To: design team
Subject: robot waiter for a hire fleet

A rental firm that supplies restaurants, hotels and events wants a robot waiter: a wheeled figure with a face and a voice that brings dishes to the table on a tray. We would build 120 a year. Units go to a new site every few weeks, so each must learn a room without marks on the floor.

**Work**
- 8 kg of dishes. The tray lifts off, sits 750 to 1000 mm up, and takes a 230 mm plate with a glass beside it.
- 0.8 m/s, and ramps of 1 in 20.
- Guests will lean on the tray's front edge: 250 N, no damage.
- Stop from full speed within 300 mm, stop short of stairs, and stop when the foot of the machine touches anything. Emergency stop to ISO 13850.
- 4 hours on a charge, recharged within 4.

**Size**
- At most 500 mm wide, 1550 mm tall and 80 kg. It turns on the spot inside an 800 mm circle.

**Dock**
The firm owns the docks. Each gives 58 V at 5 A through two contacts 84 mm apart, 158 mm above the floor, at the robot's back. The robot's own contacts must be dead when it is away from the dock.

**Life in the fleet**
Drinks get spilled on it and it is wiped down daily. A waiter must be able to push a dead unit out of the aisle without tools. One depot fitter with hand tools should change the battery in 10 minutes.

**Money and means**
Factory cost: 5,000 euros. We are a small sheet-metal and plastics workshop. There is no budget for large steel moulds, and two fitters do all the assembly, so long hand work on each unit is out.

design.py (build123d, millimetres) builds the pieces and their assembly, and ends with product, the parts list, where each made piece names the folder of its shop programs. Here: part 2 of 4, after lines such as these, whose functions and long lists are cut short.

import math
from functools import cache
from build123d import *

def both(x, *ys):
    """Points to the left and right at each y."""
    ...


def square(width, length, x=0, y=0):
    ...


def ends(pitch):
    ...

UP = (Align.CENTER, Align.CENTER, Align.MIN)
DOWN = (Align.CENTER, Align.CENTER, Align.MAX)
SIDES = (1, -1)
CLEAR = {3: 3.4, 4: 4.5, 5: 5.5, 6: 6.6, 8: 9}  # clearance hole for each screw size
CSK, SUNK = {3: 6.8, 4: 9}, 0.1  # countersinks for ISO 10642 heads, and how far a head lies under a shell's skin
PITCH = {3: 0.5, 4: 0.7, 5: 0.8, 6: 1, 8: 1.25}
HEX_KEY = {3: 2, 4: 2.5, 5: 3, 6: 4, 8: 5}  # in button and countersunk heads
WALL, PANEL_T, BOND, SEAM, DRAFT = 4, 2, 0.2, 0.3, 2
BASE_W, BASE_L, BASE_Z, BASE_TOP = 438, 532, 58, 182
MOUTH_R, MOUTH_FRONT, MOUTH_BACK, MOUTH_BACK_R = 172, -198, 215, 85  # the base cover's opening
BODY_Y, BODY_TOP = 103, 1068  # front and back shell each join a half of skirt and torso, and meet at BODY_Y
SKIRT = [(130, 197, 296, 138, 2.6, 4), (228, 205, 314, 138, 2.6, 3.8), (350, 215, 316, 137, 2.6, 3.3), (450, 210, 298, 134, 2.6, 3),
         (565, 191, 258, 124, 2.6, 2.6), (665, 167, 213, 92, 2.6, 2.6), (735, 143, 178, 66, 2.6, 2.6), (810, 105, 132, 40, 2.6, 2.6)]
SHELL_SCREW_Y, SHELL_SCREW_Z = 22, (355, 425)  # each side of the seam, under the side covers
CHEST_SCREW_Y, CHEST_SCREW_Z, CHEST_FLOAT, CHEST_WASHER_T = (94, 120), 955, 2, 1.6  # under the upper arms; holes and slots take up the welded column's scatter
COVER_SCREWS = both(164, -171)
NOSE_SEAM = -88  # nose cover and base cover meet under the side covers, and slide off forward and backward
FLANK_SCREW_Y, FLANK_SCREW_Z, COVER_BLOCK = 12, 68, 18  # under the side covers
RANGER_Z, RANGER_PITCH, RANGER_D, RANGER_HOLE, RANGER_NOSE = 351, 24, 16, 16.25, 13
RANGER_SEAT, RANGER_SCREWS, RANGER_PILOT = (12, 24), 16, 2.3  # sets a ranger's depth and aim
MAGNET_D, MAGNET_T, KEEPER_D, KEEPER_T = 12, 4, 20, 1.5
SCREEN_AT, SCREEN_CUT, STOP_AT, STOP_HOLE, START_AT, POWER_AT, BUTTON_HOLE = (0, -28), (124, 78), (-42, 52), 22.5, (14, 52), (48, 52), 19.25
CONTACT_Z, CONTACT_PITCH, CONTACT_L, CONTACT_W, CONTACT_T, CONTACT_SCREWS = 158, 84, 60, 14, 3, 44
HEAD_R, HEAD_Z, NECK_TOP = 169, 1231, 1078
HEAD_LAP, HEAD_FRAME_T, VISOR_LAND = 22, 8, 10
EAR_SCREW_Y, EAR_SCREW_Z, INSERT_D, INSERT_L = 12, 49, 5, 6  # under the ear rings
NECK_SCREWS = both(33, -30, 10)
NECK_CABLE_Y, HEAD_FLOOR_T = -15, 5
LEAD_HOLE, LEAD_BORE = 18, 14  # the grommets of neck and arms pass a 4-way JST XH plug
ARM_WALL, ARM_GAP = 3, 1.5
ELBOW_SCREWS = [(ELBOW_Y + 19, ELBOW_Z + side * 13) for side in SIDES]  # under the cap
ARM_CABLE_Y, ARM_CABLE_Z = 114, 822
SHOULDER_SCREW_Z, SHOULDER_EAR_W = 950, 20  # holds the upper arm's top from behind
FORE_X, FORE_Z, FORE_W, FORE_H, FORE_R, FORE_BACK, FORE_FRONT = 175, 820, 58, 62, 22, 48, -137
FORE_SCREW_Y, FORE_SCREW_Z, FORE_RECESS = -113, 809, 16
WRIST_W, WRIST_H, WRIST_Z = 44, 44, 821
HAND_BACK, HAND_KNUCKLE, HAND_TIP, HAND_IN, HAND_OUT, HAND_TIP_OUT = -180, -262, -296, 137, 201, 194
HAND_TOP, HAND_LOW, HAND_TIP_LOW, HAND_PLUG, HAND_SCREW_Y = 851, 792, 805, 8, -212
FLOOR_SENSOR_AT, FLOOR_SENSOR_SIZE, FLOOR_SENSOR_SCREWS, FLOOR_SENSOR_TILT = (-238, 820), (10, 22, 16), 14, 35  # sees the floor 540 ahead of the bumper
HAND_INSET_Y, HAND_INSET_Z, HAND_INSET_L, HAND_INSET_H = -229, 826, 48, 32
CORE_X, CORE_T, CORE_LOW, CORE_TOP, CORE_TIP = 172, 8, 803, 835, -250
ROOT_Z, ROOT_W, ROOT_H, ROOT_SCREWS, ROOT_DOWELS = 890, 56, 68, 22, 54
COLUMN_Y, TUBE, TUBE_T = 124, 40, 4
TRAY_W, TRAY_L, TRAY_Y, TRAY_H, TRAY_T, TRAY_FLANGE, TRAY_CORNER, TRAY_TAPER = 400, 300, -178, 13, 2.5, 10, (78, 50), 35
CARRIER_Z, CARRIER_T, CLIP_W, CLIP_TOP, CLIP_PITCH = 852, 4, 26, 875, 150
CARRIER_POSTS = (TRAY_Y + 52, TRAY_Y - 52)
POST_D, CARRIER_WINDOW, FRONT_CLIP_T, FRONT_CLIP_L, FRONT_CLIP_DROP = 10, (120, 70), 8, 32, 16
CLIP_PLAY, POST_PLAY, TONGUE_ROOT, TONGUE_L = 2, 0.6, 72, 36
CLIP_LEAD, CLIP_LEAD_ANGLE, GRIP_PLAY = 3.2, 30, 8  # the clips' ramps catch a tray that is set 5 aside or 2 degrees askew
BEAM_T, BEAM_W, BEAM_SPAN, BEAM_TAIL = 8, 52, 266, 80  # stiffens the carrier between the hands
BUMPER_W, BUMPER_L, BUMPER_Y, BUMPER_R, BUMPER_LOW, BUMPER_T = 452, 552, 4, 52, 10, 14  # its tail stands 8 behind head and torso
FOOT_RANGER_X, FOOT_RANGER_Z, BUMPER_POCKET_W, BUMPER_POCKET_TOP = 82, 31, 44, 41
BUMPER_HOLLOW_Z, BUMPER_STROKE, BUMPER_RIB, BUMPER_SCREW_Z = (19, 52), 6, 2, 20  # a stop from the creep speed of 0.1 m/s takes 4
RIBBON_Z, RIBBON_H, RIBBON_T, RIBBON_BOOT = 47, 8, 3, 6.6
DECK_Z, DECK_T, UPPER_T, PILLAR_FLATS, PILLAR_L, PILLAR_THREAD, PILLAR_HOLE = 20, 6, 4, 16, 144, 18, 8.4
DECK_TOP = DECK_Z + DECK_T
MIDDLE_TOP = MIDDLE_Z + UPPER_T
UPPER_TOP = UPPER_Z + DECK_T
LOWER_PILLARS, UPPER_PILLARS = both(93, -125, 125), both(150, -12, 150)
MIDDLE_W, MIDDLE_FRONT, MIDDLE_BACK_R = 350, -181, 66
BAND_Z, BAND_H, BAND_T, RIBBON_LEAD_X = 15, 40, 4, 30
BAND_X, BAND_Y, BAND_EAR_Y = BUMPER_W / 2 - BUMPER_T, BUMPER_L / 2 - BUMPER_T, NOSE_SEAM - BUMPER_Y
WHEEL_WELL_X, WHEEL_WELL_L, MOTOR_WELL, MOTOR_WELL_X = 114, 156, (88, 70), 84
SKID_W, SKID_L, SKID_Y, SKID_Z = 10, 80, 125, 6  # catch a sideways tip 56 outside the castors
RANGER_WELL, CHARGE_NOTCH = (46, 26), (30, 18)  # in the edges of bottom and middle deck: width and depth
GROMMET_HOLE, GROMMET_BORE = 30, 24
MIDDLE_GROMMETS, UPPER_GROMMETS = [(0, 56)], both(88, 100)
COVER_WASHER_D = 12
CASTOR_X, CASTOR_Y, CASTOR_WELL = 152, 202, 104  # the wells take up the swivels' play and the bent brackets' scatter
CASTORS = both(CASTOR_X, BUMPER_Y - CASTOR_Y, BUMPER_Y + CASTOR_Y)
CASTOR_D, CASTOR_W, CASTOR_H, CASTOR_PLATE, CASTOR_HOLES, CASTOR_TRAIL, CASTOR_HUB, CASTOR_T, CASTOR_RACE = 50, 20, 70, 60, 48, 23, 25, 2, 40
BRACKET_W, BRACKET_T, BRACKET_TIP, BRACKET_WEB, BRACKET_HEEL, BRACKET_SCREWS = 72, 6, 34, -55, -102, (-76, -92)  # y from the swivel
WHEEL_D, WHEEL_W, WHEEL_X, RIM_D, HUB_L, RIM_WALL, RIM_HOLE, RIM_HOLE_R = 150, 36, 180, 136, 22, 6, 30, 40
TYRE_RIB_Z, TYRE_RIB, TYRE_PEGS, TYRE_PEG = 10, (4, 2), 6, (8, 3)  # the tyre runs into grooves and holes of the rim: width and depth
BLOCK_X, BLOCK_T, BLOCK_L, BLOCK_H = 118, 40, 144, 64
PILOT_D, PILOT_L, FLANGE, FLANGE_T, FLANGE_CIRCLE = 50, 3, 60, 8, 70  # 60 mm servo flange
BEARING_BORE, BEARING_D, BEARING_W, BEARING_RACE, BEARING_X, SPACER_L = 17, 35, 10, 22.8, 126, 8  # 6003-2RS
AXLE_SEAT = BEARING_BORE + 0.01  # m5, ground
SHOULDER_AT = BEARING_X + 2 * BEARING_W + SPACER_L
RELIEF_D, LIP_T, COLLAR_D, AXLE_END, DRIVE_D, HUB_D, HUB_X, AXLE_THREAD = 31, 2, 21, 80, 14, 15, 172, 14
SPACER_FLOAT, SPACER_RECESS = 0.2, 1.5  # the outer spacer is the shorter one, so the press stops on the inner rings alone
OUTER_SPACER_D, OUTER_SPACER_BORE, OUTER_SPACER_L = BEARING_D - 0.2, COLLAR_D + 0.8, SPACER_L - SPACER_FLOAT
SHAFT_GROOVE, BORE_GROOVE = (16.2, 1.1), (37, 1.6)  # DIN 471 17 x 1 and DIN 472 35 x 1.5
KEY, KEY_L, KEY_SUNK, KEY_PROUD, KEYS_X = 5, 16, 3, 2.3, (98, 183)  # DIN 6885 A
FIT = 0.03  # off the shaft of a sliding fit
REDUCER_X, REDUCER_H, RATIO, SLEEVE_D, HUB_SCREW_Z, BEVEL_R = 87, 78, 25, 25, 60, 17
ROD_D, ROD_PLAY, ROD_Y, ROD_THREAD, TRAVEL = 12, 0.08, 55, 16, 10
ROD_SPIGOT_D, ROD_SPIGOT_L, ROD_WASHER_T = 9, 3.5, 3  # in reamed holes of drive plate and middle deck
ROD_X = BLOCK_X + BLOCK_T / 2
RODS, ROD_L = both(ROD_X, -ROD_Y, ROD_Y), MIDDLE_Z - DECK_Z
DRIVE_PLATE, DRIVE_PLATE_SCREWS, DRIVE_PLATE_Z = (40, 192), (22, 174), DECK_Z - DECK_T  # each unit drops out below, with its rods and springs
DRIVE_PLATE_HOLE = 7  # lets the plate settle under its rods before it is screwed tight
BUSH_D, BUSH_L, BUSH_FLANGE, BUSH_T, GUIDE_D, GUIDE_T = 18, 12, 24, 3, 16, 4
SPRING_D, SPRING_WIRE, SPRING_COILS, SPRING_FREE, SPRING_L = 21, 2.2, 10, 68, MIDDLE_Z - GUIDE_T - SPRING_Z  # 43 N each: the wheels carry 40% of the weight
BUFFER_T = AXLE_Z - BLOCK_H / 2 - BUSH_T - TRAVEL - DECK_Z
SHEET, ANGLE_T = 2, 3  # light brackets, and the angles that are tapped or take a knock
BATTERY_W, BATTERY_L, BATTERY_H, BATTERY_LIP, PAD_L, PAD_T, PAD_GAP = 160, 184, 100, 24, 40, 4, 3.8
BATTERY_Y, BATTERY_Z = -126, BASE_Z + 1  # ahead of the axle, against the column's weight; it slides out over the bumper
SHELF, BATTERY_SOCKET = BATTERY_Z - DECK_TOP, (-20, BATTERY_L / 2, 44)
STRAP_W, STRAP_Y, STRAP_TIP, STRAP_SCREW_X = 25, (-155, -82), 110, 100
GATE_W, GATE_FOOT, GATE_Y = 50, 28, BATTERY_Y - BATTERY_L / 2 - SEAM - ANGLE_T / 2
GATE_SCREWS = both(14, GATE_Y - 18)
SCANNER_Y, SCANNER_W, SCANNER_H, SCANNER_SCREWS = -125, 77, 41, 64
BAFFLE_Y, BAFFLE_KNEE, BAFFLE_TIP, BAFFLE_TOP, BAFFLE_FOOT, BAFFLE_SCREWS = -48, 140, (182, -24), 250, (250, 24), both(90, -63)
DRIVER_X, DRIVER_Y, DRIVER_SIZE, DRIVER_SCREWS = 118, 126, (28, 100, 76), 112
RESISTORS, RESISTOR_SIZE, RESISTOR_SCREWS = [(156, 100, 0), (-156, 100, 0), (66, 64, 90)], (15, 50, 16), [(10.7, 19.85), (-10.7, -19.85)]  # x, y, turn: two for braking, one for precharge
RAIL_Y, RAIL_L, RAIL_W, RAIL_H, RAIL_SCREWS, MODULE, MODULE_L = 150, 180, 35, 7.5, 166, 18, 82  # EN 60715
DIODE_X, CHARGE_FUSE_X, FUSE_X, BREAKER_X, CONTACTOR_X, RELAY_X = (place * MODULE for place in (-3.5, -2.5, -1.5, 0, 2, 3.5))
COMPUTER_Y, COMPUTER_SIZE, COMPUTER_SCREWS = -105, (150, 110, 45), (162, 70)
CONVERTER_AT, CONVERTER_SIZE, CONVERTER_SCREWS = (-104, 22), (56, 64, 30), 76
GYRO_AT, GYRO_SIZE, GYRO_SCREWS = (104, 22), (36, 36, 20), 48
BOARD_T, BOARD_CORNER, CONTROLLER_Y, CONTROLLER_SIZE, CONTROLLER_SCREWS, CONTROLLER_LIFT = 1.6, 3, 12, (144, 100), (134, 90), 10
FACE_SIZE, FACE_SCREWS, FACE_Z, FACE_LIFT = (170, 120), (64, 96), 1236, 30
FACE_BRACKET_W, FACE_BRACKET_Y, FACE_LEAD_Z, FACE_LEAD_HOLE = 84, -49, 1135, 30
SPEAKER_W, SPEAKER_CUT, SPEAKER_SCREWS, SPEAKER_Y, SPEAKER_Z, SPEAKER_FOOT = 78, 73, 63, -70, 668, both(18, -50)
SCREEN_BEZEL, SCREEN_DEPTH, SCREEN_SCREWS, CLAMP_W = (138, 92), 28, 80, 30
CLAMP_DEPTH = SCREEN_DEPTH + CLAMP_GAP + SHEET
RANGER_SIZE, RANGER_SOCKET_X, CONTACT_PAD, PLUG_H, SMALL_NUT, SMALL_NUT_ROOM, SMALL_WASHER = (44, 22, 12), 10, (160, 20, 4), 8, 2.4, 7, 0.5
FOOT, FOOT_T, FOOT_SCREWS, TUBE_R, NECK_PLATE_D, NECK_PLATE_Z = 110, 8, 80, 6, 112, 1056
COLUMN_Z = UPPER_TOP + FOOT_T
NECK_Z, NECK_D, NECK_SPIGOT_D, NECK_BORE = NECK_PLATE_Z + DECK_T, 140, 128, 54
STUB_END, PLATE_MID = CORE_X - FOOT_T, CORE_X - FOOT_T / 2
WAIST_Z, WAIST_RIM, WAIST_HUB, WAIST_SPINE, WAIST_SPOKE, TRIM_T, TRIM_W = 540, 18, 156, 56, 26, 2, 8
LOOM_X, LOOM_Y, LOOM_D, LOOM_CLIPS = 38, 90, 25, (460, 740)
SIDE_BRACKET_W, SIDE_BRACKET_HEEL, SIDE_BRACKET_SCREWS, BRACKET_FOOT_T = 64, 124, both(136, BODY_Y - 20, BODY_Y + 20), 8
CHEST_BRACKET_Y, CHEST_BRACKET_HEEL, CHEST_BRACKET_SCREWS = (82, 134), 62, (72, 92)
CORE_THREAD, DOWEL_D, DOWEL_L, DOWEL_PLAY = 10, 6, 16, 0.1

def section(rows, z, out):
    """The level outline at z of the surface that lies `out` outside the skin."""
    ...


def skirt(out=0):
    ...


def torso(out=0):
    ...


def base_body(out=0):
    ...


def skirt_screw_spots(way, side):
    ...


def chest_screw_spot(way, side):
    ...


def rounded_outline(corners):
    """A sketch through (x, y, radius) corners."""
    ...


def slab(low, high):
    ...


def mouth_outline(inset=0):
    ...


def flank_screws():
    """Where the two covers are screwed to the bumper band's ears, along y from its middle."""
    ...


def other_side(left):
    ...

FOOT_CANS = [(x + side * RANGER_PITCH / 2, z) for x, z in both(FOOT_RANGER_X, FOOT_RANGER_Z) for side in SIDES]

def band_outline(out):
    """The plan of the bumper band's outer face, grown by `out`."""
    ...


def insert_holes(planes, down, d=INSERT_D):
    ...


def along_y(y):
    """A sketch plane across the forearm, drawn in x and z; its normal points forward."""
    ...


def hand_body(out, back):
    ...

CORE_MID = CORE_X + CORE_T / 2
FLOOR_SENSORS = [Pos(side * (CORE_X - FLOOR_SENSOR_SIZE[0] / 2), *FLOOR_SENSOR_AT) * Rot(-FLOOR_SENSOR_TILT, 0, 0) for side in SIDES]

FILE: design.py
def make_hand_inset():
    with BuildPart() as inset:
        with BuildSketch():
            RectangleRounded(HAND_INSET_L, HAND_INSET_H, 4)
        extrude(amount=PANEL_T)
    return inset.part


def forearm_body(out):
    with BuildPart() as forearm:
        with BuildSketch(along_y(FORE_BACK + out)):
            with Locations((FORE_X, FORE_Z)):
                RectangleRounded(FORE_W + 2 * out, FORE_H + 2 * out, FORE_R + out)
        extrude(amount=FORE_BACK - FORE_FRONT + 2 * out)
        fillet(forearm.edges().group_by(Axis.Y)[0], 5 + out)
        fillet(forearm.edges().group_by(Axis.Y)[-1], 5 + out)
        with BuildSketch(along_y(FORE_FRONT + 15)):
            with Locations((FORE_X, WRIST_Z)):
                RectangleRounded(WRIST_W + 2 * out, WRIST_H + 2 * out, 9 + out)
        extrude(amount=FORE_FRONT + 15 - HAND_BACK - out * 4)
    return forearm.part


@cache
def make_forearm_left():
    """A sleeve that slides over the core; its wrist ends in a plug for the hand."""
    core_face = Plane.YZ.offset(CORE_X + CORE_T).shift_origin((CORE_X + CORE_T, FORE_SCREW_Y, FORE_SCREW_Z))
    with BuildPart() as forearm:
        add(forearm_body(0))
        add(hand_body(-ARM_WALL - BOND, HAND_BACK + 2) & slab((0, HAND_BACK - HAND_PLUG, 0), (300, 0, 1000)))
        add(forearm_body(-ARM_WALL), mode=Mode.SUBTRACT)
        add(Solid.make_cylinder(FORE_RECESS / 2 + 2, FORE_W, core_face) & forearm_body(-1))
        with Locations(core_face):
            Cylinder(CLEAR[4] / 2, FORE_W, align=UP, mode=Mode.SUBTRACT)
        with Locations(core_face.offset(4)):
            Cylinder(FORE_RECESS / 2, FORE_W, align=UP, mode=Mode.SUBTRACT)
        with BuildSketch(along_y(FORE_BACK)):  # way for core and cable
            add(rounded_outline([(CORE_X - 0.5, CORE_LOW - 0.5, 0), (CORE_X + CORE_T + 0.5, CORE_LOW - 0.5, 0), (CORE_X + CORE_T + 14, FORE_Z, 3),
                                 (CORE_X + CORE_T + 14, CORE_TOP + 0.5, 3), (CORE_X - 0.5, CORE_TOP + 0.5, 0)]))
        extrude(amount=2 * ARM_WALL, mode=Mode.SUBTRACT)
        with Locations((CORE_MID, CARRIER_POSTS[0], FORE_Z + FORE_H / 2)):
            Hole(POST_D / 2 + POST_PLAY, 2 * ARM_WALL)
        add(torso(ARM_GAP), mode=Mode.SUBTRACT)
    return forearm.part


def make_forearm_right():
    return other_side(make_forearm_left())


RIM_X, RIM_Y = TRAY_W / 2 - TRAY_FLANGE, TRAY_L / 2 - TRAY_FLANGE
TRAY_CORNERS = [(RIM_X, RIM_Y - TRAY_CORNER[1], 30), (RIM_X - TRAY_CORNER[0], RIM_Y, 30)]
CLIP_X, CLIP_Y = RIM_X + CLIP_PLAY, RIM_Y + CLIP_PLAY  # the clips' inner faces


def all_round(quarter):
    half = quarter + [(-x, y, r) for x, y, r in quarter[::-1]]
    return rounded_outline(half + [(-x, -y, r) for x, y, r in half])


def tray_outline(inset):
    """The plan of the tray's well, with its cut corners."""
    with BuildSketch() as plan:
        add(all_round(TRAY_CORNERS))
        offset(amount=-inset)
    return plan.sketch


def tray_body(out):
    """Well and flange as one solid, `out` beyond the tray's underside."""
    taper = math.radians(TRAY_TAPER)
    with BuildPart() as body:
        for z in (-out, TRAY_H - TRAY_T - out):
            with BuildSketch(Plane.XY.offset(z)):
                add(tray_outline(3 + (TRAY_H - TRAY_T - z) * math.tan(taper) - out / math.cos(taper)))
        loft(ruled=True)
        fillet(body.edges().group_by(Axis.Z)[0], 6 + out)
        with BuildSketch(Plane.XY.offset(TRAY_H - TRAY_T - out)):
            Rectangle(TRAY_W + 40, TRAY_L + 40)
        extrude(amount=10)
    return body.part


def tray_trim():
    """The rim, with grips that stand out between the clips."""
    grip, lip, notch = (CLIP_PITCH - CLIP_W) / 2 - GRIP_PLAY, 88, CLIP_W / 2 + GRIP_PLAY
    return all_round([(TRAY_W / 2, grip, 5), (RIM_X, grip, 3.5), *TRAY_CORNERS, (lip, RIM_Y, 3.5), (lip, TRAY_L / 2, 5), (notch, TRAY_L / 2, 5), (notch, RIM_Y, 3.5)])


def make_tray():
    with BuildPart() as tray:
        add(tray_body(0))
        add(tray_body(-TRAY_T), mode=Mode.SUBTRACT)
        with BuildSketch():
            add(tray_trim())
        extrude(amount=TRAY_H, mode=Mode.INTERSECT)
    return tray.part


def pierce(d, points):
    """Round holes in the open sketch."""
    with Locations(*points):
        Circle(d / 2, mode=Mode.SUBTRACT)


def blind_thread(plane, size, depth):
    """The room of a blind tapped hole under a plane, with its drill's point."""
    r, tip = (size - PITCH[size]) / 2, depth + 4 * PITCH[size]
    outline = Wire.make_polygon([(0, 0, 0), (size / 2, 0, 0), (size / 2, 0, -depth), (r, 0, -depth), (r, 0, 0.6 * r - tip), (0, 0, -tip)])
    return plane.location * Solid.revolve(Face(outline), 360, Axis.Z)


def strip(points, thick, radius):
    """The section of bent sheet along its centre line, with an inside radius at each corner."""
    points = [Vector(point) for point in points]
    ways = [(b - a).normalized() for a, b in zip(points, points[1:])]
    faces = {side: [] for side in SIDES}
    for point, a, b in zip(points, ways[:1] + ways, ways + ways[-1:]):
        for side in SIDES:
            corner = point + Vector(-(a + b).Y, (a + b).X) * (side * thick / 2 / (1 + a.dot(b)))
            turn = round(a.cross(b).Z * side, 6)
            faces[side].append((corner.X, corner.Y, 0 if turn == 0 else radius if turn > 0 else radius + thick))
    return rounded_outline(faces[1] + faces[-1][::-1])


def ring(outer, bore, height):
    with BuildPart() as piece:
        Cylinder(outer / 2, height, align=UP)
        Cylinder(bore / 2, height, align=UP, mode=Mode.SUBTRACT)
    return piece.part


def turned(*profile):
    """A piece turned about z from (diameter, z) corners."""
    with BuildPart() as piece:
        with BuildSketch(Plane.XZ):
            Polygon(*[(d / 2, z) for d, z in profile], align=None)
        revolve(axis=Axis.Z)
    return piece.part


# ---- chassis

def bracket_screws():
    return [(x + side * CASTOR_HOLES / 2, y + along * math.copysign(1, y)) for x, y in CASTORS for along in BRACKET_SCREWS for side in SIDES]


def drive_plate_screws():
    return [point for side in SIDES for point in square(*DRIVE_PLATE_SCREWS, side * ROD_X)]


def make_bottom_deck():
    with BuildPart() as deck:
        with BuildSketch():
            with Locations((0, BUMPER_Y)):
                add(band_outline(-BAND_T))
                with Locations(*both(FOOT_RANGER_X, BAND_T - BAND_Y, BAND_Y - BAND_T)):
                    RectangleRounded(RANGER_WELL[0], 2 * RANGER_WELL[1], 3, mode=Mode.SUBTRACT)
            with Locations(*both(BAND_X, 0)):
                RectangleRounded(2 * (BAND_X - WHEEL_WELL_X), WHEEL_WELL_L, 4, mode=Mode.SUBTRACT)
            with Locations(*both(MOTOR_WELL_X, 0)):
                RectangleRounded(*MOTOR_WELL, 6, mode=Mode.SUBTRACT)
            pierce(CASTOR_WELL, CASTORS)
            pierce(PILLAR_HOLE, LOWER_PILLARS)
            pierce(6, bracket_screws() + drive_plate_screws())
            pierce(5, both(STRAP_SCREW_X, *STRAP_Y) + GATE_SCREWS)
        extrude(amount=DECK_T)
    return deck.part


BAND_TAPPED = [(4, BUMPER_SCREW_Z), (3, FOOT_RANGER_Z + RANGER_SCREWS / 2)]  # size and height: for the bumper, and for a foot ranger


def make_bumper_band():
    """The left half, welded round the bottom deck, with two ears for the covers; the right half is the same piece."""
    x, y, ear = BAND_X - BAND_T / 2, BAND_Y - BAND_T / 2, FLANK_SCREW_Z + COVER_BLOCK / 2 - BAND_Z
    with BuildPart() as band:
        with BuildSketch():
            add(strip([(SEAM, -y), (x, -y), (x, y), (SEAM, y)], BAND_T, BUMPER_R - BUMPER_T - BAND_T))
        extrude(amount=BAND_H)
        with BuildSketch(Plane.YZ.offset(BAND_X)):
            with Locations(*both(NOSE_SEAM, BAND_H)):
                RectangleRounded(2 * FLANK_SCREW_Y + COVER_BLOCK, 2 * (ear - BAND_H), 4)
            pierce(4, [(at, FLANK_SCREW_Z - BAND_Z) for at in flank_screws()])
        extrude(amount=-BAND_T)
        with BuildSketch(Plane.XZ):
            for d, across, z in [(RANGER_HOLE + BOND, *can) for can in FOOT_CANS[:2]] + [(size, FOOT_RANGER_X, z) for size, z in BAND_TAPPED]:
                with Locations((across, z - BAND_Z)):
                    Circle(d / 2)
        extrude(amount=BUMPER_L, both=True, mode=Mode.SUBTRACT)
        with BuildSketch(Plane.XZ):
            with Locations((RIBBON_LEAD_X, RIBBON_Z - BAND_Z)):
                Circle(RIBBON_BOOT / 2)
        extrude(amount=BUMPER_L, mode=Mode.SUBTRACT)
    return band.part


def make_skid():
    """Cut from plate and welded on edge under the bottom deck, which lies at z = 0; its ends are ramped."""
    high, half = DECK_Z - SKID_Z, SKID_L / 2
    with BuildPart() as skid:
        with BuildSketch(Plane.YZ):
            add(rounded_outline([(high - half, -high, 6), (half - high, -high, 6), (half, 0, 0), (-half, 0, 0)]))
        extrude(amount=SKID_W / 2, both=True)
    return skid.part


def make_middle_deck():
    with BuildPart() as deck:
        with BuildSketch():
            add(rounded_outline([(-MIDDLE_W / 2, MIDDLE_FRONT, 8), (MIDDLE_W / 2, MIDDLE_FRONT, 8),
                                 (MIDDLE_W / 2, MOUTH_BACK, MIDDLE_BACK_R), (-MIDDLE_W / 2, MOUTH_BACK, MIDDLE_BACK_R)]))
            add(mouth_outline(2))
            with Locations(*both(MOTOR_WELL_X, 0)):
                RectangleRounded(*MOTOR_WELL, 6, mode=Mode.SUBTRACT)
            with Locations((DIODE_X, MOUTH_BACK)):
                RectangleRounded(CHARGE_NOTCH[0], 2 * CHARGE_NOTCH[1], 6, mode=Mode.SUBTRACT)
            pierce(GROMMET_HOLE, MIDDLE_GROMMETS)
            pierce(PILLAR_HOLE, LOWER_PILLARS + UPPER_PILLARS)
            pierce(ROD_SPIGOT_D, RODS)
            pierce(4, COVER_SCREWS + BAFFLE_SCREWS + driver_screws() + both(RAIL_SCREWS / 2, RAIL_Y))
            pierce(3, square(SCANNER_SCREWS, SCANNER_SCREWS, 0, SCANNER_Y) + resistor_screws())
        extrude(amount=UPPER_T)
    return deck.part


def driver_screws():
    return both(DRIVER_X, DRIVER_Y - DRIVER_SCREWS / 2, DRIVER_Y + DRIVER_SCREWS / 2)


def resistor_screws():
    return [tuple(Vector(x, y) + Vector(hole).rotate(Axis.Z, turn))[:2] for x, y, turn in RESISTORS for hole in RESISTOR_SCREWS]


def unit_screws():
    """Computer, converter and gyro on the top deck."""
    pairs = [(x, y + end * pitch / 2) for (x, y), pitch in ((CONVERTER_AT, CONVERTER_SCREWS), (GYRO_AT, GYRO_SCREWS)) for end in SIDES]
    return square(*COMPUTER_SCREWS, 0, COMPUTER_Y) + pairs


def make_top_deck():
    with BuildPart() as deck:
        with BuildSketch():
            add(mouth_outline(4))
            pierce(GROMMET_HOLE, UPPER_GROMMETS)
            pierce(PILLAR_HOLE, UPPER_PILLARS)
            pierce(CLEAR[8], square(FOOT_SCREWS, FOOT_SCREWS, 0, COLUMN_Y))
            pierce(4, unit_screws() + SIDE_BRACKET_SCREWS)
            pierce(3, square(*CONTROLLER_SCREWS, 0, CONTROLLER_Y))
        extrude(amount=DECK_T)
    return deck.part


def end_threads(length, size, depth):
    return [blind_thread(end, size, depth) for end in (Plane.XY.offset(length), Plane.YX)]


PILLAR_END = [(PILLAR_FLATS - 0.5, 0), (PILLAR_FLATS + 3, 1)]


def make_pillar():
    """Hexagon bar, which a spanner holds while its screws are tightened."""
    with BuildPart() as pillar:
        with BuildSketch():
            RegularPolygon(PILLAR_FLATS / 2, 6, major_radius=False)
        extrude(amount=PILLAR_L)
        add(turned((0, 0), *PILLAR_END, *[(d, PILLAR_L - z) for d, z in PILLAR_END[::-1]], (0, PILLAR_L)), mode=Mode.INTERSECT)
        add(end_threads(PILLAR_L, 8, PILLAR_THREAD), mode=Mode.SUBTRACT)
    return pillar.part


def make_castor_bracket():
    """Built about the swivel axis, on the deck's top."""
    foot, top = BRACKET_T / 2, CASTOR_H - DECK_TOP + BRACKET_T / 2
    with BuildPart() as bracket:
        with BuildSketch(Plane.YZ):
            add(strip([(BRACKET_HEEL, foot), (BRACKET_WEB, foot), (BRACKET_WEB, top), (BRACKET_TIP, top)], BRACKET_T, BRACKET_T))
        extrude(amount=BRACKET_W / 2, both=True)
        tips = bracket.edges().filter_by(Axis.Z).group_by(Axis.Y)
        fillet(tips[0] + tips[-1], 6)
        with Locations(*square(CASTOR_HOLES, CASTOR_HOLES)):
            Hole(6 / 2)
        with Locations(*both(CASTOR_HOLES / 2, *BRACKET_SCREWS)):
            Hole(CLEAR[6] / 2)
    return bracket.part


def make_cover_washer():
    """Stands on the middle deck; its top follows the inside of the nose."""
    with BuildPart() as washer:
        add(ring(COVER_WASHER_D, CLEAR[4], 2 * WALL))
        add(Pos(0, -COVER_SCREWS[0][1], -MIDDLE_TOP) * base_body(-WALL), mode=Mode.INTERSECT)
    return washer.part


# ---- drive unit and suspension

FLANGE_SCREWS = square(FLANGE_CIRCLE / math.sqrt(2), FLANGE_CIRCLE / math.sqrt(2))


def make_bearing_block():
    """Built about the axle, from the reducer's face at x = 0."""
    seat, shoulder = BEARING_X - BLOCK_X, SHOULDER_AT - BLOCK_X
    groove, lip = seat - BORE_GROOVE[1], BLOCK_T - LIP_T
    with BuildPart() as block:
        with BuildSketch(Plane.YZ):
            RectangleRounded(BLOCK_L, BLOCK_H, 4)
        extrude(amount=BLOCK_T)
        bore = turned((0, 0), (PILOT_D + 1, 0), (PILOT_D, 0.5), (PILOT_D, PILOT_L), (BEARING_D + 1, PILOT_L), (BEARING_D, PILOT_L + 0.5), (BEARING_D, groove),
                      (BORE_GROOVE[0], groove), (BORE_GROOVE[0], seat), (BEARING_D, seat), (BEARING_D, shoulder), (RELIEF_D, shoulder), (RELIEF_D, lip),
                      (COLLAR_D + 1, lip), (COLLAR_D + 1, BLOCK_T), (0, BLOCK_T))
        add(Plane.YZ * bore, mode=Mode.SUBTRACT)
        add([blind_thread(Plane((0, y, z), z_dir=(-1, 0, 0)), 5, 12) for y, z in FLANGE_SCREWS], mode=Mode.SUBTRACT)
        with Locations(*[Plane((BLOCK_T / 2, side * ROD_Y, up * BLOCK_H / 2), z_dir=(0, 0, up)) for side in SIDES for up in SIDES]):
            CounterSinkHole(BUSH_D / 2, BUSH_D / 2 + 0.5, BLOCK_H / 2, 90)
    return block.part


AXLE_TIP, AXLE_STEP = HUB_X + HUB_L - 0.5, BEARING_X - 4


def make_axle():
    """Along z, which is the robot's x; the keyways open toward y."""
    groove, drive, hub = BEARING_X - SHAFT_GROOVE[1], DRIVE_D - FIT, HUB_D - FIT
    with BuildPart() as axle:
        add(turned((0, AXLE_END), (drive - 1, AXLE_END), (drive, AXLE_END + 0.5), (drive, AXLE_STEP), (AXLE_SEAT - 1, AXLE_STEP), (AXLE_SEAT, AXLE_STEP + 0.5),
                   (AXLE_SEAT, groove), (SHAFT_GROOVE[0], groove), (SHAFT_GROOVE[0], BEARING_X), (AXLE_SEAT, BEARING_X), (AXLE_SEAT, SHOULDER_AT),
                   (COLLAR_D, SHOULDER_AT), (COLLAR_D, HUB_X), (hub, HUB_X), (hub, AXLE_TIP - 0.5), (hub - 1, AXLE_TIP), (0, AXLE_TIP)))
        add(blind_thread(Plane.XY.offset(AXLE_TIP), 6, AXLE_THREAD), mode=Mode.SUBTRACT)
        for x, d in zip(KEYS_X, (DRIVE_D, HUB_D)):
            with BuildSketch(Plane((0, d / 2 - KEY_SUNK, x), (0, 0, 1), (0, 1, 0))):
                SlotOverall(KEY_L, KEY)
            extrude(amount=KEY, mode=Mode.SUBTRACT)
    return axle.part


def make_inner_spacer():
    return ring(COLLAR_D, BEARING_BORE + 0.2, SPACER_L)


def make_outer_spacer():
    """Its web centres it on the inner spacer on the way into the block; the recesses clear the bearings' seals and inner rings."""
    with BuildPart() as spacer:
        Cylinder(OUTER_SPACER_D / 2, OUTER_SPACER_L, align=UP)
        chamfer(spacer.edges().filter_by(GeomType.CIRCLE), 0.5)
        with Locations(*spacer.faces().filter_by(Plane.XY)):
            CounterBoreHole(OUTER_SPACER_BORE / 2, RELIEF_D / 2, SPACER_RECESS)
    return spacer.part


def keyed_bore(d):
    with BuildSketch() as bore:
        Circle(d / 2)
        Rectangle(KEY, d / 2 + KEY_PROUD, align=(Align.CENTER, Align.MIN))
    return bore.sketch


HUB_START = HUB_X - WHEEL_X


def tyre_pegs():
    return [Plane.YZ.rotated((0, 0, 360 * (k + 0.5) / TYRE_PEGS)).offset(RIM_D / 2) for k in range(TYRE_PEGS)]


def tyre_keys():
    """Two ribs, which keep the tyre on its rim, and a row of pegs, which carry the torque."""
    (width, depth), (d, length) = TYRE_RIB, TYRE_PEG
    return ([Pos(0, 0, side * TYRE_RIB_Z - width / 2) * ring(RIM_D + 2, RIM_D - 2 * depth, width) for side in SIDES]
            + [Solid.make_cylinder(d / 2, length + 1, plane.offset(-length)) for plane in tyre_pegs()])


def make_rim():
    """Built about the middle of the tread; z points outward."""
    half, well, hub_end = WHEEL_W / 2, RIM_D - 2 * RIM_WALL, HUB_START + HUB_L
    with BuildPart() as rim:
        add(turned((HUB_D + 1, HUB_START), (well, HUB_START), (well, -half), (RIM_D, -half), (RIM_D, half), (well, half), (well, hub_end),
                   (HUB_D, hub_end), (HUB_D, HUB_START + 0.5)))
        with BuildSketch():
            add(keyed_bore(HUB_D))
            with PolarLocations(RIM_HOLE_R, 6):
                Circle(RIM_HOLE / 2)
        extrude(amount=half, both=True, mode=Mode.SUBTRACT)
        add(tyre_keys(), mode=Mode.SUBTRACT)
    return rim.part

def make_tyre():
    with BuildPart() as tyre:
        Cylinder(WHEEL_D / 2, WHEEL_W)
        fillet(tyre.edges().filter_by(GeomType.CIRCLE), 4)
        Hole(RIM_D / 2)
        add(tyre_keys())
    return tyre.part


def make_drive_plate():
    with BuildPart() as plate:
        with BuildSketch():
            RectangleRounded(*DRIVE_PLATE, 6)
            pierce(DRIVE_PLATE_HOLE, square(*DRIVE_PLATE_SCREWS))
            pierce(ROD_SPIGOT_D, ends(2 * ROD_Y))
        extrude(amount=DECK_T)
    return plate.part


ROD_END = [(ROD_SPIGOT_D - FIT - 1, 0), (ROD_SPIGOT_D - FIT, 0.5), (ROD_SPIGOT_D - FIT, ROD_SPIGOT_L), (ROD_D - ROD_PLAY - 0.6, ROD_SPIGOT_L), (ROD_D - ROD_PLAY, ROD_SPIGOT_L + 0.3)]
ROD_OVERALL = ROD_L + 2 * ROD_SPIGOT_L


def make_guide_rod():
    with BuildPart() as rod:
        add(turned((0, 0), *ROD_END, *[(d, ROD_OVERALL - z) for d, z in ROD_END[::-1]], (0, ROD_OVERALL)))
        add(end_threads(ROD_OVERALL, 6, ROD_THREAD), mode=Mode.SUBTRACT)
    return rod.part


def make_spring():
    return ring(SPRING_D, SPRING_D - 2 * SPRING_WIRE, SPRING_L)


def make_spring_guide():
    """Hangs from the middle deck at z = 0; its end stops the wheel's rise."""
    bore, end = ROD_D + 0.2, TRAVEL - SPRING_L - GUIDE_T
    return turned((bore, 0), (BUSH_FLANGE, 0), (BUSH_FLANGE, -GUIDE_T), (GUIDE_D, -GUIDE_T), (GUIDE_D, end + 0.5), (GUIDE_D - 1, end), (bore, end))


def make_buffer():
    return ring(BUSH_FLANGE, ROD_D + 0.4, BUFFER_T)


# ---- battery holder and baffle

def hat(leg, top):
    """The section of a strip that rises from two feet on z = 0; leg and top are its middle line."""
    return strip([(-STRAP_TIP, SHEET / 2), (-leg, SHEET / 2), (-leg, top), (leg, top), (leg, SHEET / 2), (STRAP_TIP, SHEET / 2)], SHEET, SHEET)


def make_battery_tray():
    """A shelf on four legs, with a lip at its inner end; built on the deck, under the battery's middle."""
    leg, floor, end, bend = (BATTERY_W - SHEET) / 2, SHELF - SHEET / 2, BATTERY_L / 2 + SEAM + SHEET / 2, 1.5 * SHEET
    with BuildPart() as tray:
        with BuildSketch(Plane.XY.offset(SHELF)):
            Polygon((bend - leg, -BATTERY_L / 2), (leg - bend, -BATTERY_L / 2), (leg - bend, end - bend), (bend - leg, end - bend), align=None)
        extrude(amount=-SHEET)
        for y in STRAP_Y:
            with BuildSketch(along_y(y - BATTERY_Y)):
                add(hat(leg, floor))
            extrude(amount=STRAP_W / 2, both=True)
        with BuildSketch(Plane.YZ):
            add(strip([(0, floor), (end, floor), (end, SHELF + BATTERY_LIP)], SHEET, SHEET))
        extrude(amount=BATTERY_W / 4, both=True)
        with Locations(*both(STRAP_SCREW_X, *(y - BATTERY_Y for y in STRAP_Y))):
            Hole(CLEAR[5] / 2)
    return tray.part


def make_battery_strap():
    with BuildPart() as strap:
        with BuildSketch(Plane.XZ):
            add(hat((BATTERY_W + SHEET) / 2 + PAD_GAP, SHELF + BATTERY_H + PAD_GAP - SHEET / 2))
        extrude(amount=STRAP_W / 2, both=True)
        tips = strap.edges().filter_by(Axis.Z).group_by(Axis.X)
        fillet(tips[0] + tips[-1], 4)
        with Locations(*both(STRAP_SCREW_X, 0)):
            Hole(CLEAR[5] / 2)
    return strap.part


def make_battery_gate():
    with BuildPart() as gate:
        add(angle_bracket(GATE_W, GATE_FOOT, SHELF + BATTERY_LIP))
        with Locations(*[(x, GATE_Y - y) for x, y in GATE_SCREWS]):
            Hole(CLEAR[5] / 2)
    return gate.part


def make_battery_pad():
    """Lines a strap at the top and both sides: soft polyurethane foam with a slip film. Drawn free; the battery squeezes it by 0.2."""
    with BuildPart() as pad:
        Box(PAD_L, STRAP_W, PAD_T, align=UP)
    return pad.part


def make_baffle():
    """Closes the scanner's slot behind; stands on z = 0."""
    (x, y), hem = BAFFLE_TIP, BASE_TOP + 1 - MIDDLE_TOP
    with BuildPart() as baffle:
        with BuildSketch(Plane.XY.offset(hem)):
            add(strip([(-x, y), (-BAFFLE_KNEE, BAFFLE_Y), (BAFFLE_KNEE, BAFFLE_Y), (x, y)], SHEET, SHEET))
        extrude(amount=BAFFLE_TOP - MIDDLE_TOP - hem)
        with BuildSketch(Plane.YZ):
            add(strip([(BAFFLE_Y - BAFFLE_FOOT[1], SHEET / 2), (BAFFLE_Y, SHEET / 2), (BAFFLE_Y, hem)], SHEET, SHEET))
        extrude(amount=BAFFLE_FOOT[0] / 2, both=True)
        with Locations(*BAFFLE_SCREWS):
            Hole(CLEAR[4] / 2)
    return baffle.part


# ---- column

def tube(length):
    with BuildPart() as piece:
        with BuildSketch():
            RectangleRounded(TUBE, TUBE, TUBE_R)
            RectangleRounded(TUBE - 2 * TUBE_T, TUBE - 2 * TUBE_T, TUBE_R - TUBE_T, mode=Mode.SUBTRACT)
        extrude(amount=length)
    return piece.part


def column_holes():
    return [Plane((0, -TUBE / 2, z - COLUMN_Z), z_dir=(0, -1, 0)) for z in LOOM_CLIPS]


def make_column():
    with BuildPart() as column:
        add(tube(NECK_PLATE_Z - COLUMN_Z))
        with Locations(*column_holes()):
            Hole(4 / 2, 2 * TUBE_T)
    return column.part


def stub_holes():
    return [Plane((0, TUBE / 2, x - TUBE / 2), z_dir=(0, 1, 0)) for x in CHEST_BRACKET_SCREWS]


def make_shoulder_stub():
    with BuildPart() as stub:
        add(tube(STUB_END - TUBE / 2))
        with Locations(*stub_holes()):
            Hole(4 / 2, 2 * TUBE_T)
    return stub.part


def make_column_foot():
    with BuildPart() as foot:
        with BuildSketch():
            RectangleRounded(FOOT, FOOT, 10)
            pierce(CLEAR[8], square(FOOT_SCREWS, FOOT_SCREWS))
            pierce(TUBE / 2, [(0, 0)])
        extrude(amount=FOOT_T)
    return foot.part


ROOT_PINS = ends(ROOT_DOWELS)


PLATE_EAR = Plane((ROOT_W / 2, SHOULDER_SCREW_Z - ROOT_Z, FOOT_T / 2), z_dir=(1, 0, 0))


def make_shoulder_plate():
    """Its ear reaches up behind, to the upper arm's third screw."""
    x, y, top = ROOT_W / 2, ROOT_H / 2, PLATE_EAR.origin.Y + 10
    with BuildPart() as plate:
        with BuildSketch():
            add(rounded_outline([(-x, -y, 8), (x, -y, 8), (x, top, 3), (x - SHOULDER_EAR_W, top, 8), (x - SHOULDER_EAR_W, y, 4), (-x, y, 8)]))
            pierce(6, square(ROOT_SCREWS, ROOT_SCREWS))
            pierce(DOWEL_D, ROOT_PINS)
        extrude(amount=FOOT_T)
        add(blind_thread(PLATE_EAR, 4, CORE_THREAD), mode=Mode.SUBTRACT)
    return plate.part


def make_neck_plate():
    with BuildPart() as plate:
        with BuildSketch():
            Circle(NECK_PLATE_D / 2)
            pierce(5, NECK_SCREWS)
            pierce(LEAD_HOLE, [(0, NECK_CABLE_Y)])
        extrude(amount=DECK_T)
    return plate.part


def make_neck_ring():
    step, top = BODY_TOP + 0.5 - NECK_Z, NECK_TOP - NECK_Z
    with BuildPart() as neck:
        add(turned((NECK_BORE, 0), (NECK_SPIGOT_D, 0), (NECK_SPIGOT_D, step), (NECK_D, step), (NECK_D, top), (NECK_BORE, top)))
        with Locations(*NECK_SCREWS):
            Hole(CLEAR[5] / 2)
    return neck.part


def waist_outline(inset):
    """Twelve arcs that follow the skirt's inside at the waist ring's top."""
    halves = section(SKIRT, WAIST_Z + UPPER_T + TRIM_T, -WALL - SEAM - inset).edges()
    with BuildSketch() as outline:
        with BuildLine():
            for half in halves:
                for k in range(6):
                    ThreePointArc(*[tuple(half @ ((k + t) / 6))[:2] for t in (0, 0.5, 1)])
        make_face()
    return outline.sketch


def make_waist_ring():
    """Welded round the column; steadies both shells and carries the loudspeaker."""
    with BuildSketch() as windows:
        add(waist_outline(TRIM_T + WAIST_RIM))
        with Locations((0, COLUMN_Y)):
            Circle(WAIST_HUB / 2, mode=Mode.SUBTRACT)
            Rectangle(WAIST_SPINE, 2 * BASE_L, mode=Mode.SUBTRACT)
            Rectangle(BASE_W, WAIST_SPOKE, mode=Mode.SUBTRACT)
    with BuildPart() as waist:
        with BuildSketch():
            add(waist_outline(TRIM_T))
            add(windows.sketch, mode=Mode.SUBTRACT)
            with Locations((0, COLUMN_Y)):
                RectangleRounded(TUBE + 0.4, TUBE + 0.4, TUBE_R, mode=Mode.SUBTRACT)
            pierce(GROMMET_HOLE, [(LOOM_X, LOOM_Y)])
            pierce(4, SPEAKER_FOOT)
        extrude(amount=UPPER_T)
    return waist.part


def angle_bracket(width, foot, height):
    """Its upright's middle stands over y = 0 and its foot runs back on z = 0."""
    with BuildPart() as bracket:
        with BuildSketch(Plane.YZ):
            add(strip([(foot, ANGLE_T / 2), (0, ANGLE_T / 2), (0, height)], ANGLE_T, ANGLE_T))
        extrude(amount=width / 2, both=True)
        fillet(bracket.edges().filter_by(Axis.Y).group_by(Axis.Z)[-1] + bracket.edges().filter_by(Axis.Z).group_by(Axis.Y)[-1], 6)
    return bracket.part


SPEAKER_RISE = SPEAKER_Z - WAIST_Z - UPPER_T


def make_speaker_bracket():
    with BuildPart() as bracket:
        add(angle_bracket(SPEAKER_W + 10, 32, SPEAKER_RISE + SPEAKER_W / 2 + 5))
        with BuildSketch(Plane.XZ):
            with Locations((0, SPEAKER_RISE)):
                Circle(SPEAKER_CUT / 2)
                with Locations(*square(SPEAKER_SCREWS, SPEAKER_SCREWS)):
                    Circle(3 / 2)
        extrude(amount=ANGLE_T, both=True, mode=Mode.SUBTRACT)
        with Locations(*[(x, y - SPEAKER_Y) for x, y in SPEAKER_FOOT]):
            Hole(CLEAR[4] / 2)
    return bracket.part


HEAD_FLOOR = NECK_TOP + HEAD_FLOOR_T


def make_face_bracket():
    with BuildPart() as bracket:
        add(angle_bracket(FACE_BRACKET_W, HEAD_LAP - 2 - FACE_BRACKET_Y, FACE_Z - HEAD_FLOOR + FACE_SCREWS[1] / 2 + 10))
        with BuildSketch(Plane.XZ):
            with Locations(*square(*FACE_SCREWS, 0, FACE_Z - HEAD_FLOOR)):
                Circle(3 / 2)
            with Locations((0, FACE_LEAD_Z - HEAD_FLOOR)):
                Circle(FACE_LEAD_HOLE / 2)
        extrude(amount=ANGLE_T, both=True, mode=Mode.SUBTRACT)
        with Locations(*[(x, y - FACE_BRACKET_Y) for x, y in NECK_SCREWS]):
            Hole(CLEAR[5] / 2)
        with Locations((0, NECK_CABLE_Y - FACE_BRACKET_Y)):
            Hole(FACE_LEAD_HOLE / 2)
    return bracket.part


def make_screen_clamp():
    """Built under the console's face; its legs bear on the shell's inside."""
    leg, back = SCREEN_CUT[0] / 2 + 4, SHEET / 2 - CLAMP_DEPTH
    with BuildPart() as clamp:
        with BuildSketch(Plane.XZ):
            add(strip([(-leg, -WALL), (-leg, back), (leg, back), (leg, -WALL)], SHEET, SHEET))
        extrude(amount=CLAMP_W / 2, both=True)
        with Locations(*both(SCREEN_SCREWS / 2, 0)):
            Hole(CLEAR[4] / 2)
    return clamp.part


def shell_bracket(corners, y_from, y_to, body, spots, screws, floor):
    """A slotted foot and a post whose face follows the shells' inside, with an insert under each of their screws."""
    with BuildPart() as bracket:
        with BuildSketch(along_y(y_to)):
            add(rounded_outline(corners))
        extrude(amount=y_to - y_from)
        add(body, mode=Mode.INTERSECT)
        add(insert_holes(spots, WALL + BOND), mode=Mode.SUBTRACT)
        with BuildSketch(Plane.XY.offset(floor)), Locations(*screws):
            SlotCenterToCenter(2 * CHEST_FLOAT, CLEAR[4])
        extrude(amount=BRACKET_FOOT_T, mode=Mode.SUBTRACT)
    return bracket.part


@cache
def make_side_bracket_left():
    foot, top, knee, post, out = UPPER_TOP + BRACKET_FOOT_T, SHELL_SCREW_Z[1] + 10, SIDE_BRACKET_HEEL + 26, 192, BASE_W / 2
    corners = [(SIDE_BRACKET_HEEL, UPPER_TOP, 0), (MOUTH_R, UPPER_TOP, 0), (out, SHELL_SCREW_Z[0] - 12, 0), (out, top, 0), (post, top, 3),
               (post, SHELL_SCREW_Z[0] + 8, 20), (knee, foot, 6), (SIDE_BRACKET_HEEL, foot, 2)]
    return shell_bracket(corners, BODY_Y - SIDE_BRACKET_W / 2, BODY_Y + SIDE_BRACKET_W / 2, skirt(-WALL - BOND),
                         skirt_screw_spots(-1, 1) + skirt_screw_spots(1, 1), [(x, y) for x, y in SIDE_BRACKET_SCREWS if x > 0], UPPER_TOP)


def make_side_bracket_right():
    return other_side(make_side_bracket_left())


STUB_TOP = ROOT_Z + TUBE / 2


@cache
def make_chest_bracket_left():
    foot, top, post, out = STUB_TOP + BRACKET_FOOT_T, CHEST_SCREW_Z + 10, 106, 132
    corners = [(CHEST_BRACKET_HEEL, STUB_TOP, 0), (out, STUB_TOP, 0), (out, top, 0), (post, top, 3), (post, foot, 6), (CHEST_BRACKET_HEEL, foot, 2)]
    return shell_bracket(corners, *CHEST_BRACKET_Y, torso(-WALL - BOND), [chest_screw_spot(way, 1) for way in SIDES],
                         [(x, COLUMN_Y) for x in CHEST_BRACKET_SCREWS], STUB_TOP)


def make_chest_bracket_right():
    return other_side(make_chest_bracket_left())


# ---- arm cores and tray carrier

def core_edge_holes():
    """Tapped holes in the core's edges: two for the carrier, one for the hand."""
    return [Plane((y, CORE_TOP, CORE_T / 2), z_dir=(0, 1, 0)) for y in CARRIER_POSTS] + [Plane((HAND_SCREW_Y, CORE_LOW, CORE_T / 2), z_dir=(0, -1, 0))]


CORE_PINS = [(COLUMN_Y + y, ROOT_Z + z) for y, z in ROOT_PINS]
CORE_TAPPED = [*ELBOW_SCREWS, (FORE_SCREW_Y, FORE_SCREW_Z)]
SENSOR_TAPPED = [tuple((FLOOR_SENSORS[0] * Pos(at)).position)[1:] for at in ends(FLOOR_SENSOR_SCREWS)]


def make_arm_core():
    """Lies flat; its x and y are the robot's y and z."""
    front, back, top = COLUMN_Y - ROOT_W / 2, COLUMN_Y + ROOT_W / 2, ROOT_Z + ROOT_H / 2
    with BuildPart() as core:
        with BuildSketch():
            add(rounded_outline([(CORE_TIP, CORE_LOW, 6), (back, CORE_LOW, 16), (back, top, 8), (front, top, 8), (front, CORE_TOP, 8), (CORE_TIP, CORE_TOP, 6)]))
            pierce(CLEAR[6], square(ROOT_SCREWS, ROOT_SCREWS, COLUMN_Y, ROOT_Z))
            pierce(DOWEL_D + DOWEL_PLAY, CORE_PINS)
            pierce(4, CORE_TAPPED)
            pierce(3, SENSOR_TAPPED)
            pierce(LEAD_HOLE, [(ARM_CABLE_Y, ARM_CABLE_Z)])
        extrude(amount=CORE_T)
        add([blind_thread(plane, 4, CORE_THREAD) for plane in core_edge_holes()], mode=Mode.SUBTRACT)
    return core.part


def make_carrier_post():
    return ring(POST_D, CLEAR[4], CARRIER_Z - CORE_TOP)


CARRIER_SCREWS = both(CORE_MID, *(y - TRAY_Y for y in CARRIER_POSTS))
CLIP_SCREWS = [(0, -CLIP_Y + 10), (0, -CLIP_Y + 24)]
BEAM_FRONT = -(CLIP_PITCH + CLIP_W) / 2
BEAM_SCREWS = both(BEAM_SPAN / 2 - 13, BEAM_FRONT + BEAM_W / 2) + both(BEAM_W, BEAM_FRONT + BEAM_W / 2) + [(0, 0), (0, BEAM_TAIL - 13)]
CLIP_KNEE = CLIP_TOP - CARRIER_Z - CLIP_LEAD / math.tan(math.radians(CLIP_LEAD_ANGLE))  # where the ramps begin


def bent_carrier():
    """Built under the tray's middle, with five clips bent up round the tray's rim."""
    radius, mid, top = CARRIER_T + 1, CARRIER_T / 2, CLIP_TOP - CARRIER_Z
    with BuildPart() as carrier:
        with BuildSketch():
            Rectangle(2 * (CLIP_X - radius), CLIP_PITCH + CLIP_W)
            for end in SIDES:
                with Locations((0, end * (CLIP_PITCH + CLIP_W) / 2)):
                    Trapezoid(TONGUE_ROOT, TONGUE_L, math.degrees(math.atan2(2 * TONGUE_L, TONGUE_ROOT - CLIP_W)), rotation=90 - 90 * end, align=(Align.CENTER, Align.MIN))
            with Locations(*both(CARRIER_WINDOW[0] / 2 + CLIP_W, 0)):
                RectangleRounded(*CARRIER_WINDOW, 15, mode=Mode.SUBTRACT)
        extrude(amount=CARRIER_T)
        for end in SIDES:
            with BuildSketch(Plane.XZ.offset(end * CLIP_PITCH / 2)):
                add(strip([(-CLIP_X - mid, top), (-CLIP_X - mid, mid), (CLIP_X + mid, mid), (CLIP_X + mid, top)], CARRIER_T, radius))
            extrude(amount=CLIP_W / 2, both=True)
        with BuildSketch(Plane.YZ):
            add(strip([(-CLIP_Y, mid), (CLIP_Y + mid, mid), (CLIP_Y + mid, top)], CARRIER_T, radius))
        extrude(amount=CLIP_W / 2, both=True)
        fillet([edge for edge in carrier.edges().group_by(Axis.Z)[-1] if edge.length < CLIP_W / 2], 3)
        with Locations(*[(x, y, CARRIER_T) for x, y in CARRIER_SCREWS + CLIP_SCREWS + BEAM_SCREWS]):
            CounterSinkHole(CLEAR[4] / 2, CSK[4] / 2, counter_sink_angle=90)
    return carrier.part


def make_tray_carrier():
    with BuildPart() as carrier:
        add(bent_carrier())
        with BuildSketch(Plane.XY.offset(CLIP_KNEE)):
            Rectangle(2 * CLIP_X, 2 * CLIP_Y)
        extrude(amount=TRAY_H, taper=-CLIP_LEAD_ANGLE, mode=Mode.SUBTRACT)
    return carrier.part


def make_carrier_beam():
    """A cross of plate under the carrier, which leads a load on the front clip back and out to the hands."""
    span, back = BEAM_SPAN / 2, BEAM_FRONT + BEAM_W
    half = [(CLIP_W / 2, -CLIP_Y, 0), (CLIP_W / 2, BEAM_FRONT - TONGUE_L, 10), (TONGUE_ROOT / 2, BEAM_FRONT, 4), (span, BEAM_FRONT, 10), (span, back, 10),
            (BEAM_W / 2, back, 15), (BEAM_W / 2, BEAM_TAIL, 10)]
    with BuildPart() as beam:
        with BuildSketch():
            add(rounded_outline(half + [(-x, y, r) for x, y, r in half[::-1]]))
            pierce(4, BEAM_SCREWS)
            pierce(CLEAR[4], CLIP_SCREWS)
        extrude(amount=BEAM_T)
    return beam.part


def make_front_clip():
    """Built from the lower edge of the carrier's end; its foot lies under the beam."""
    top = CLIP_TOP - CARRIER_Z
    with BuildPart() as clip:
        with BuildSketch(Plane.YZ):
            Polygon((0, -BEAM_T), (0, CLIP_KNEE), (-CLIP_LEAD, top), (-FRONT_CLIP_T, top), (-FRONT_CLIP_T, -FRONT_CLIP_DROP),
                    (FRONT_CLIP_L, -FRONT_CLIP_DROP), (FRONT_CLIP_L, -BEAM_T), align=None)
        extrude(amount=CLIP_W / 2, both=True)
        with Locations(*[(x, y + CLIP_Y) for x, y in CLIP_SCREWS]):
            Hole(4 / 2)
    return clip.part


# ---- contacts and boards

def make_contact_pad():
    """Its holes clear the nuts that clamp each strip to its screws, so that no plastic lies in the current's joint."""
    with BuildPart() as pad:
        with BuildSketch():
            RectangleRounded(*CONTACT_PAD[:2], 4)
            pierce(SMALL_NUT_ROOM, [((side * CONTACT_PITCH + end * CONTACT_SCREWS) / 2, 0) for side in SIDES for end in SIDES])
        extrude(amount=CONTACT_PAD[2])
    return pad.part


def make_charging_contact():
    with BuildPart() as contact:
        with BuildSketch():
            RectangleRounded(CONTACT_L, CONTACT_W, 3)
        extrude(amount=CONTACT_T)
        with Locations(*[(x, y, CONTACT_T) for x, y in both(CONTACT_SCREWS / 2, 0)]):
            CounterSinkHole(CLEAR[3] / 2, CSK[3] / 2, counter_sink_angle=90)
    return contact.part


def bare_board(size, screws):
    with BuildPart() as board:
        with BuildSketch():
            RectangleRounded(*size, BOARD_CORNER)
            pierce(3.2, square(*screws))
        extrude(amount=BOARD_T)
    return board.part


def make_controller_board():
    return bare_board(CONTROLLER_SIZE, CONTROLLER_SCREWS)


def make_face_board():
    return bare_board(FACE_SIZE, FACE_SCREWS)


# ---- bought: fasteners and bearings

def screw(size, length, head, top, key):
    """head: its (diameter, z) corners from the shank outward."""
    with BuildPart() as piece:
        add(turned((0, -length), (0.8 * size, -length), (size, 0.1 * size - length), *head, (0, top)))
        with BuildSketch(Plane.XY.offset(top)):
            RegularPolygon(key / 2, 6, major_radius=False)
        extrude(amount=-0.45 * size, mode=Mode.SUBTRACT)
    return piece.part


def make_cap_screw(size, length):
    d, key = {5: (8.5, 4), 6: (10, 5), 8: (13, 6)}[size]
    return screw(size, length, [(size, 0), (d, 0), (d, 0.9 * size), (0.9 * d, size)], size, key)


def make_button_screw(size, length):
    d, high = {3: 5.7, 4: 7.6, 5: 9.5, 6: 10.5, 8: 14}[size], 0.55 * size
    return screw(size, length, [(size, 0), (d, 0), (d, 0.15 * high), (0.8 * d, 0.65 * high), (0.48 * d, high)], high, HEX_KEY[size])


def make_countersunk_screw(size, length):
    return screw(size, length, [(size, -0.62 * size), (2.24 * size, 0)], 0, HEX_KEY[size])


def make_set_screw():
    return screw(4, 5, [(4, 0)], 0, 2)


def make_tapping_screw():
    return turned((0, -19), (0.6, -19), (2.9, -16.7), (2.9, 0), (5.5, 0), (5.5, 1.4), (3.6, 2.4), (0, 2.4))


def hexagon(across, height, bore):
    with BuildPart() as piece:
        with BuildSketch():
            RegularPolygon(across / 2, 6, major_radius=False)
            Circle(bore / 2, mode=Mode.SUBTRACT)
        extrude(amount=height)
    return piece.part


def make_lock_nut():
    with BuildPart() as nut:
        add(hexagon(13, 6.8, 8))
        add(ring(12, 8, 9.2))
    return nut.part


def make_standoff(length):
    with BuildPart() as standoff:
        add(hexagon(5.5, length, 3))
        with Locations((0, 0, -6)):
            Cylinder(3 / 2, length, align=UP)
    return standoff.part


def make_insert(d):
    return turned((4, 0), (d, 0), (d, -INSERT_L), (4, -INSERT_L))


def make_dowel():
    return turned((0, 0), (DOWEL_D - 1.2, 0), (DOWEL_D, 0.6), (DOWEL_D, DOWEL_L - 0.6), (DOWEL_D - 1.2, DOWEL_L), (0, DOWEL_L))


def make_magnet():
    return turned((0, 0), (MAGNET_D, 0), (MAGNET_D, MAGNET_T), (0, MAGNET_T))


def make_key():
    with BuildPart() as key:
        with BuildSketch():
            SlotOverall(KEY_L, KEY)
        extrude(amount=KEY)
    return key.part


def make_bush():
    return turned((ROD_D, BUSH_T), (BUSH_FLANGE, BUSH_T), (BUSH_FLANGE, 0), (BUSH_D, 0), (BUSH_D, BUSH_T - BUSH_L + 0.4), (BUSH_D - 0.8, BUSH_T - BUSH_L), (ROD_D, BUSH_T - BUSH_L))


def circlip(outer, bore, thick, gap):
    with BuildPart() as clip:
        add(ring(outer, bore, thick))
        Box(gap, outer, thick, align=(Align.CENTER, Align.MAX, Align.MIN), mode=Mode.SUBTRACT)
    return clip.part


def make_grommet(hole, bore, plate):
    """Snaps down into a plate that stands on z = 0."""
    body, lip = hole - 0.2, hole + 4
    return turned((body - 3, -4), (body - 1, -4), (hole + 0.8, -0.1), (body, -0.1), (body, plate), (lip, plate), (lip, plate + 2),
                  (bore, plate + 2), (bore, plate), (body - 3, plate))


def make_loom_clip():
    """Its tab lies on z = 0 round the screw."""
    with BuildPart() as clip:
        with BuildSketch(Plane.XZ):
            with Locations((LOOM_X, COLUMN_Y - TUBE / 2 - LOOM_Y)):
                Circle(LOOM_D / 2 + 1.5)
                Circle(LOOM_D / 2, mode=Mode.SUBTRACT)
            Polygon((-7, 0), (LOOM_X, 0), (LOOM_X, 1.5), (LOOM_X - 8, 3), (-7, 3), align=None)
        extrude(amount=6, both=True)
        Hole(CLEAR[4] / 2)
    return clip.part


def make_edge_trim():
    with BuildPart() as trim:
        with BuildSketch(Plane.XY.offset(-TRIM_T)):
            add(waist_outline(0))
            add(waist_outline(TRIM_W), mode=Mode.SUBTRACT)
        extrude(amount=UPPER_T + 2 * TRIM_T)
        with BuildSketch():
            add(waist_outline(TRIM_T))
        extrude(amount=UPPER_T, mode=Mode.SUBTRACT)
    return trim.part


def make_ribbon_switch():
    with BuildPart() as ribbon:
        with BuildSketch():
            add(band_outline(RIBBON_T))
            add(band_outline(0), mode=Mode.SUBTRACT)
        extrude(amount=RIBBON_H / 2, both=True)
        split(bisect_by=Plane.XZ.offset(10))
        with Locations(Plane((RIBBON_LEAD_X, -BAND_Y, 0), z_dir=(0, 1, 0))):  # moulded boot round the lead
            Cylinder(RIBBON_BOOT / 2 - 0.2, 2 * BAND_T, align=UP)
    return ribbon.part


# ---- bought: castor, built under its plate with the wheel trailing toward y

CASTOR_AXLE = Plane((0, CASTOR_TRAIL, CASTOR_D / 2 - CASTOR_H), (0, 1, 0), (1, 0, 0))


def make_castor_plate():
    with BuildPart() as plate:
        with BuildSketch():
            RectangleRounded(CASTOR_PLATE, CASTOR_PLATE, 5)
            pierce(6.2, square(CASTOR_HOLES, CASTOR_HOLES))
        extrude(amount=-CASTOR_T)
        add(turned((0, -2), (29, -2), (37, -5.6), (8, -5.6), (8, -12.2), (12, -12.2), (8, -14), (0, -14)))  # upper race and king pin
    return plate.part


def make_castor_fork():
    crown = -10
    with BuildPart() as fork:
        with BuildSketch(Plane.YZ):
            with Locations((CASTOR_TRAIL, CASTOR_AXLE.origin.Z)):
                Circle(8)
            with Locations((0, crown - 4)):
                Rectangle(CASTOR_RACE, 8)
            make_hull()
        extrude(amount=CASTOR_HUB / 2 + CASTOR_T, both=True)
        with Locations((0, 0, crown - CASTOR_T)):
            Box(CASTOR_HUB, 2 * CASTOR_D, CASTOR_H, align=DOWN, mode=Mode.SUBTRACT)
        with Locations((0, 0, crown)):
            Cone(CASTOR_RACE / 2, 18.5, 4.2, align=UP)  # lower race
            Cylinder(4.1, 20, mode=Mode.SUBTRACT)
        with Locations(CASTOR_AXLE):
            Cylinder(3, CASTOR_HUB + 10)
        add([CASTOR_AXLE.offset(z) * hexagon(10, 4, 6) for z in (CASTOR_HUB / 2 + CASTOR_T, -CASTOR_HUB / 2 - CASTOR_T - 4)])
    return fork.part


def make_castor_wheel():
    with BuildPart() as wheel:
        with Locations(CASTOR_AXLE):
            Cylinder(CASTOR_D / 2, CASTOR_W)
        fillet(wheel.edges().filter_by(GeomType.CIRCLE), 3)
        with Locations(CASTOR_AXLE):
            Cylinder(7.5, CASTOR_HUB - 0.4)
            Hole(3.1)
    return wheel.part


# ---- bought: reducer, built about the point where its axes cross, and servo, built on its flange

REDUCER_FACE = BLOCK_X - REDUCER_X
HUB_SCREW_AXIS = Plane((0, 0, HUB_SCREW_Z), z_dir=(0, -1, 0))
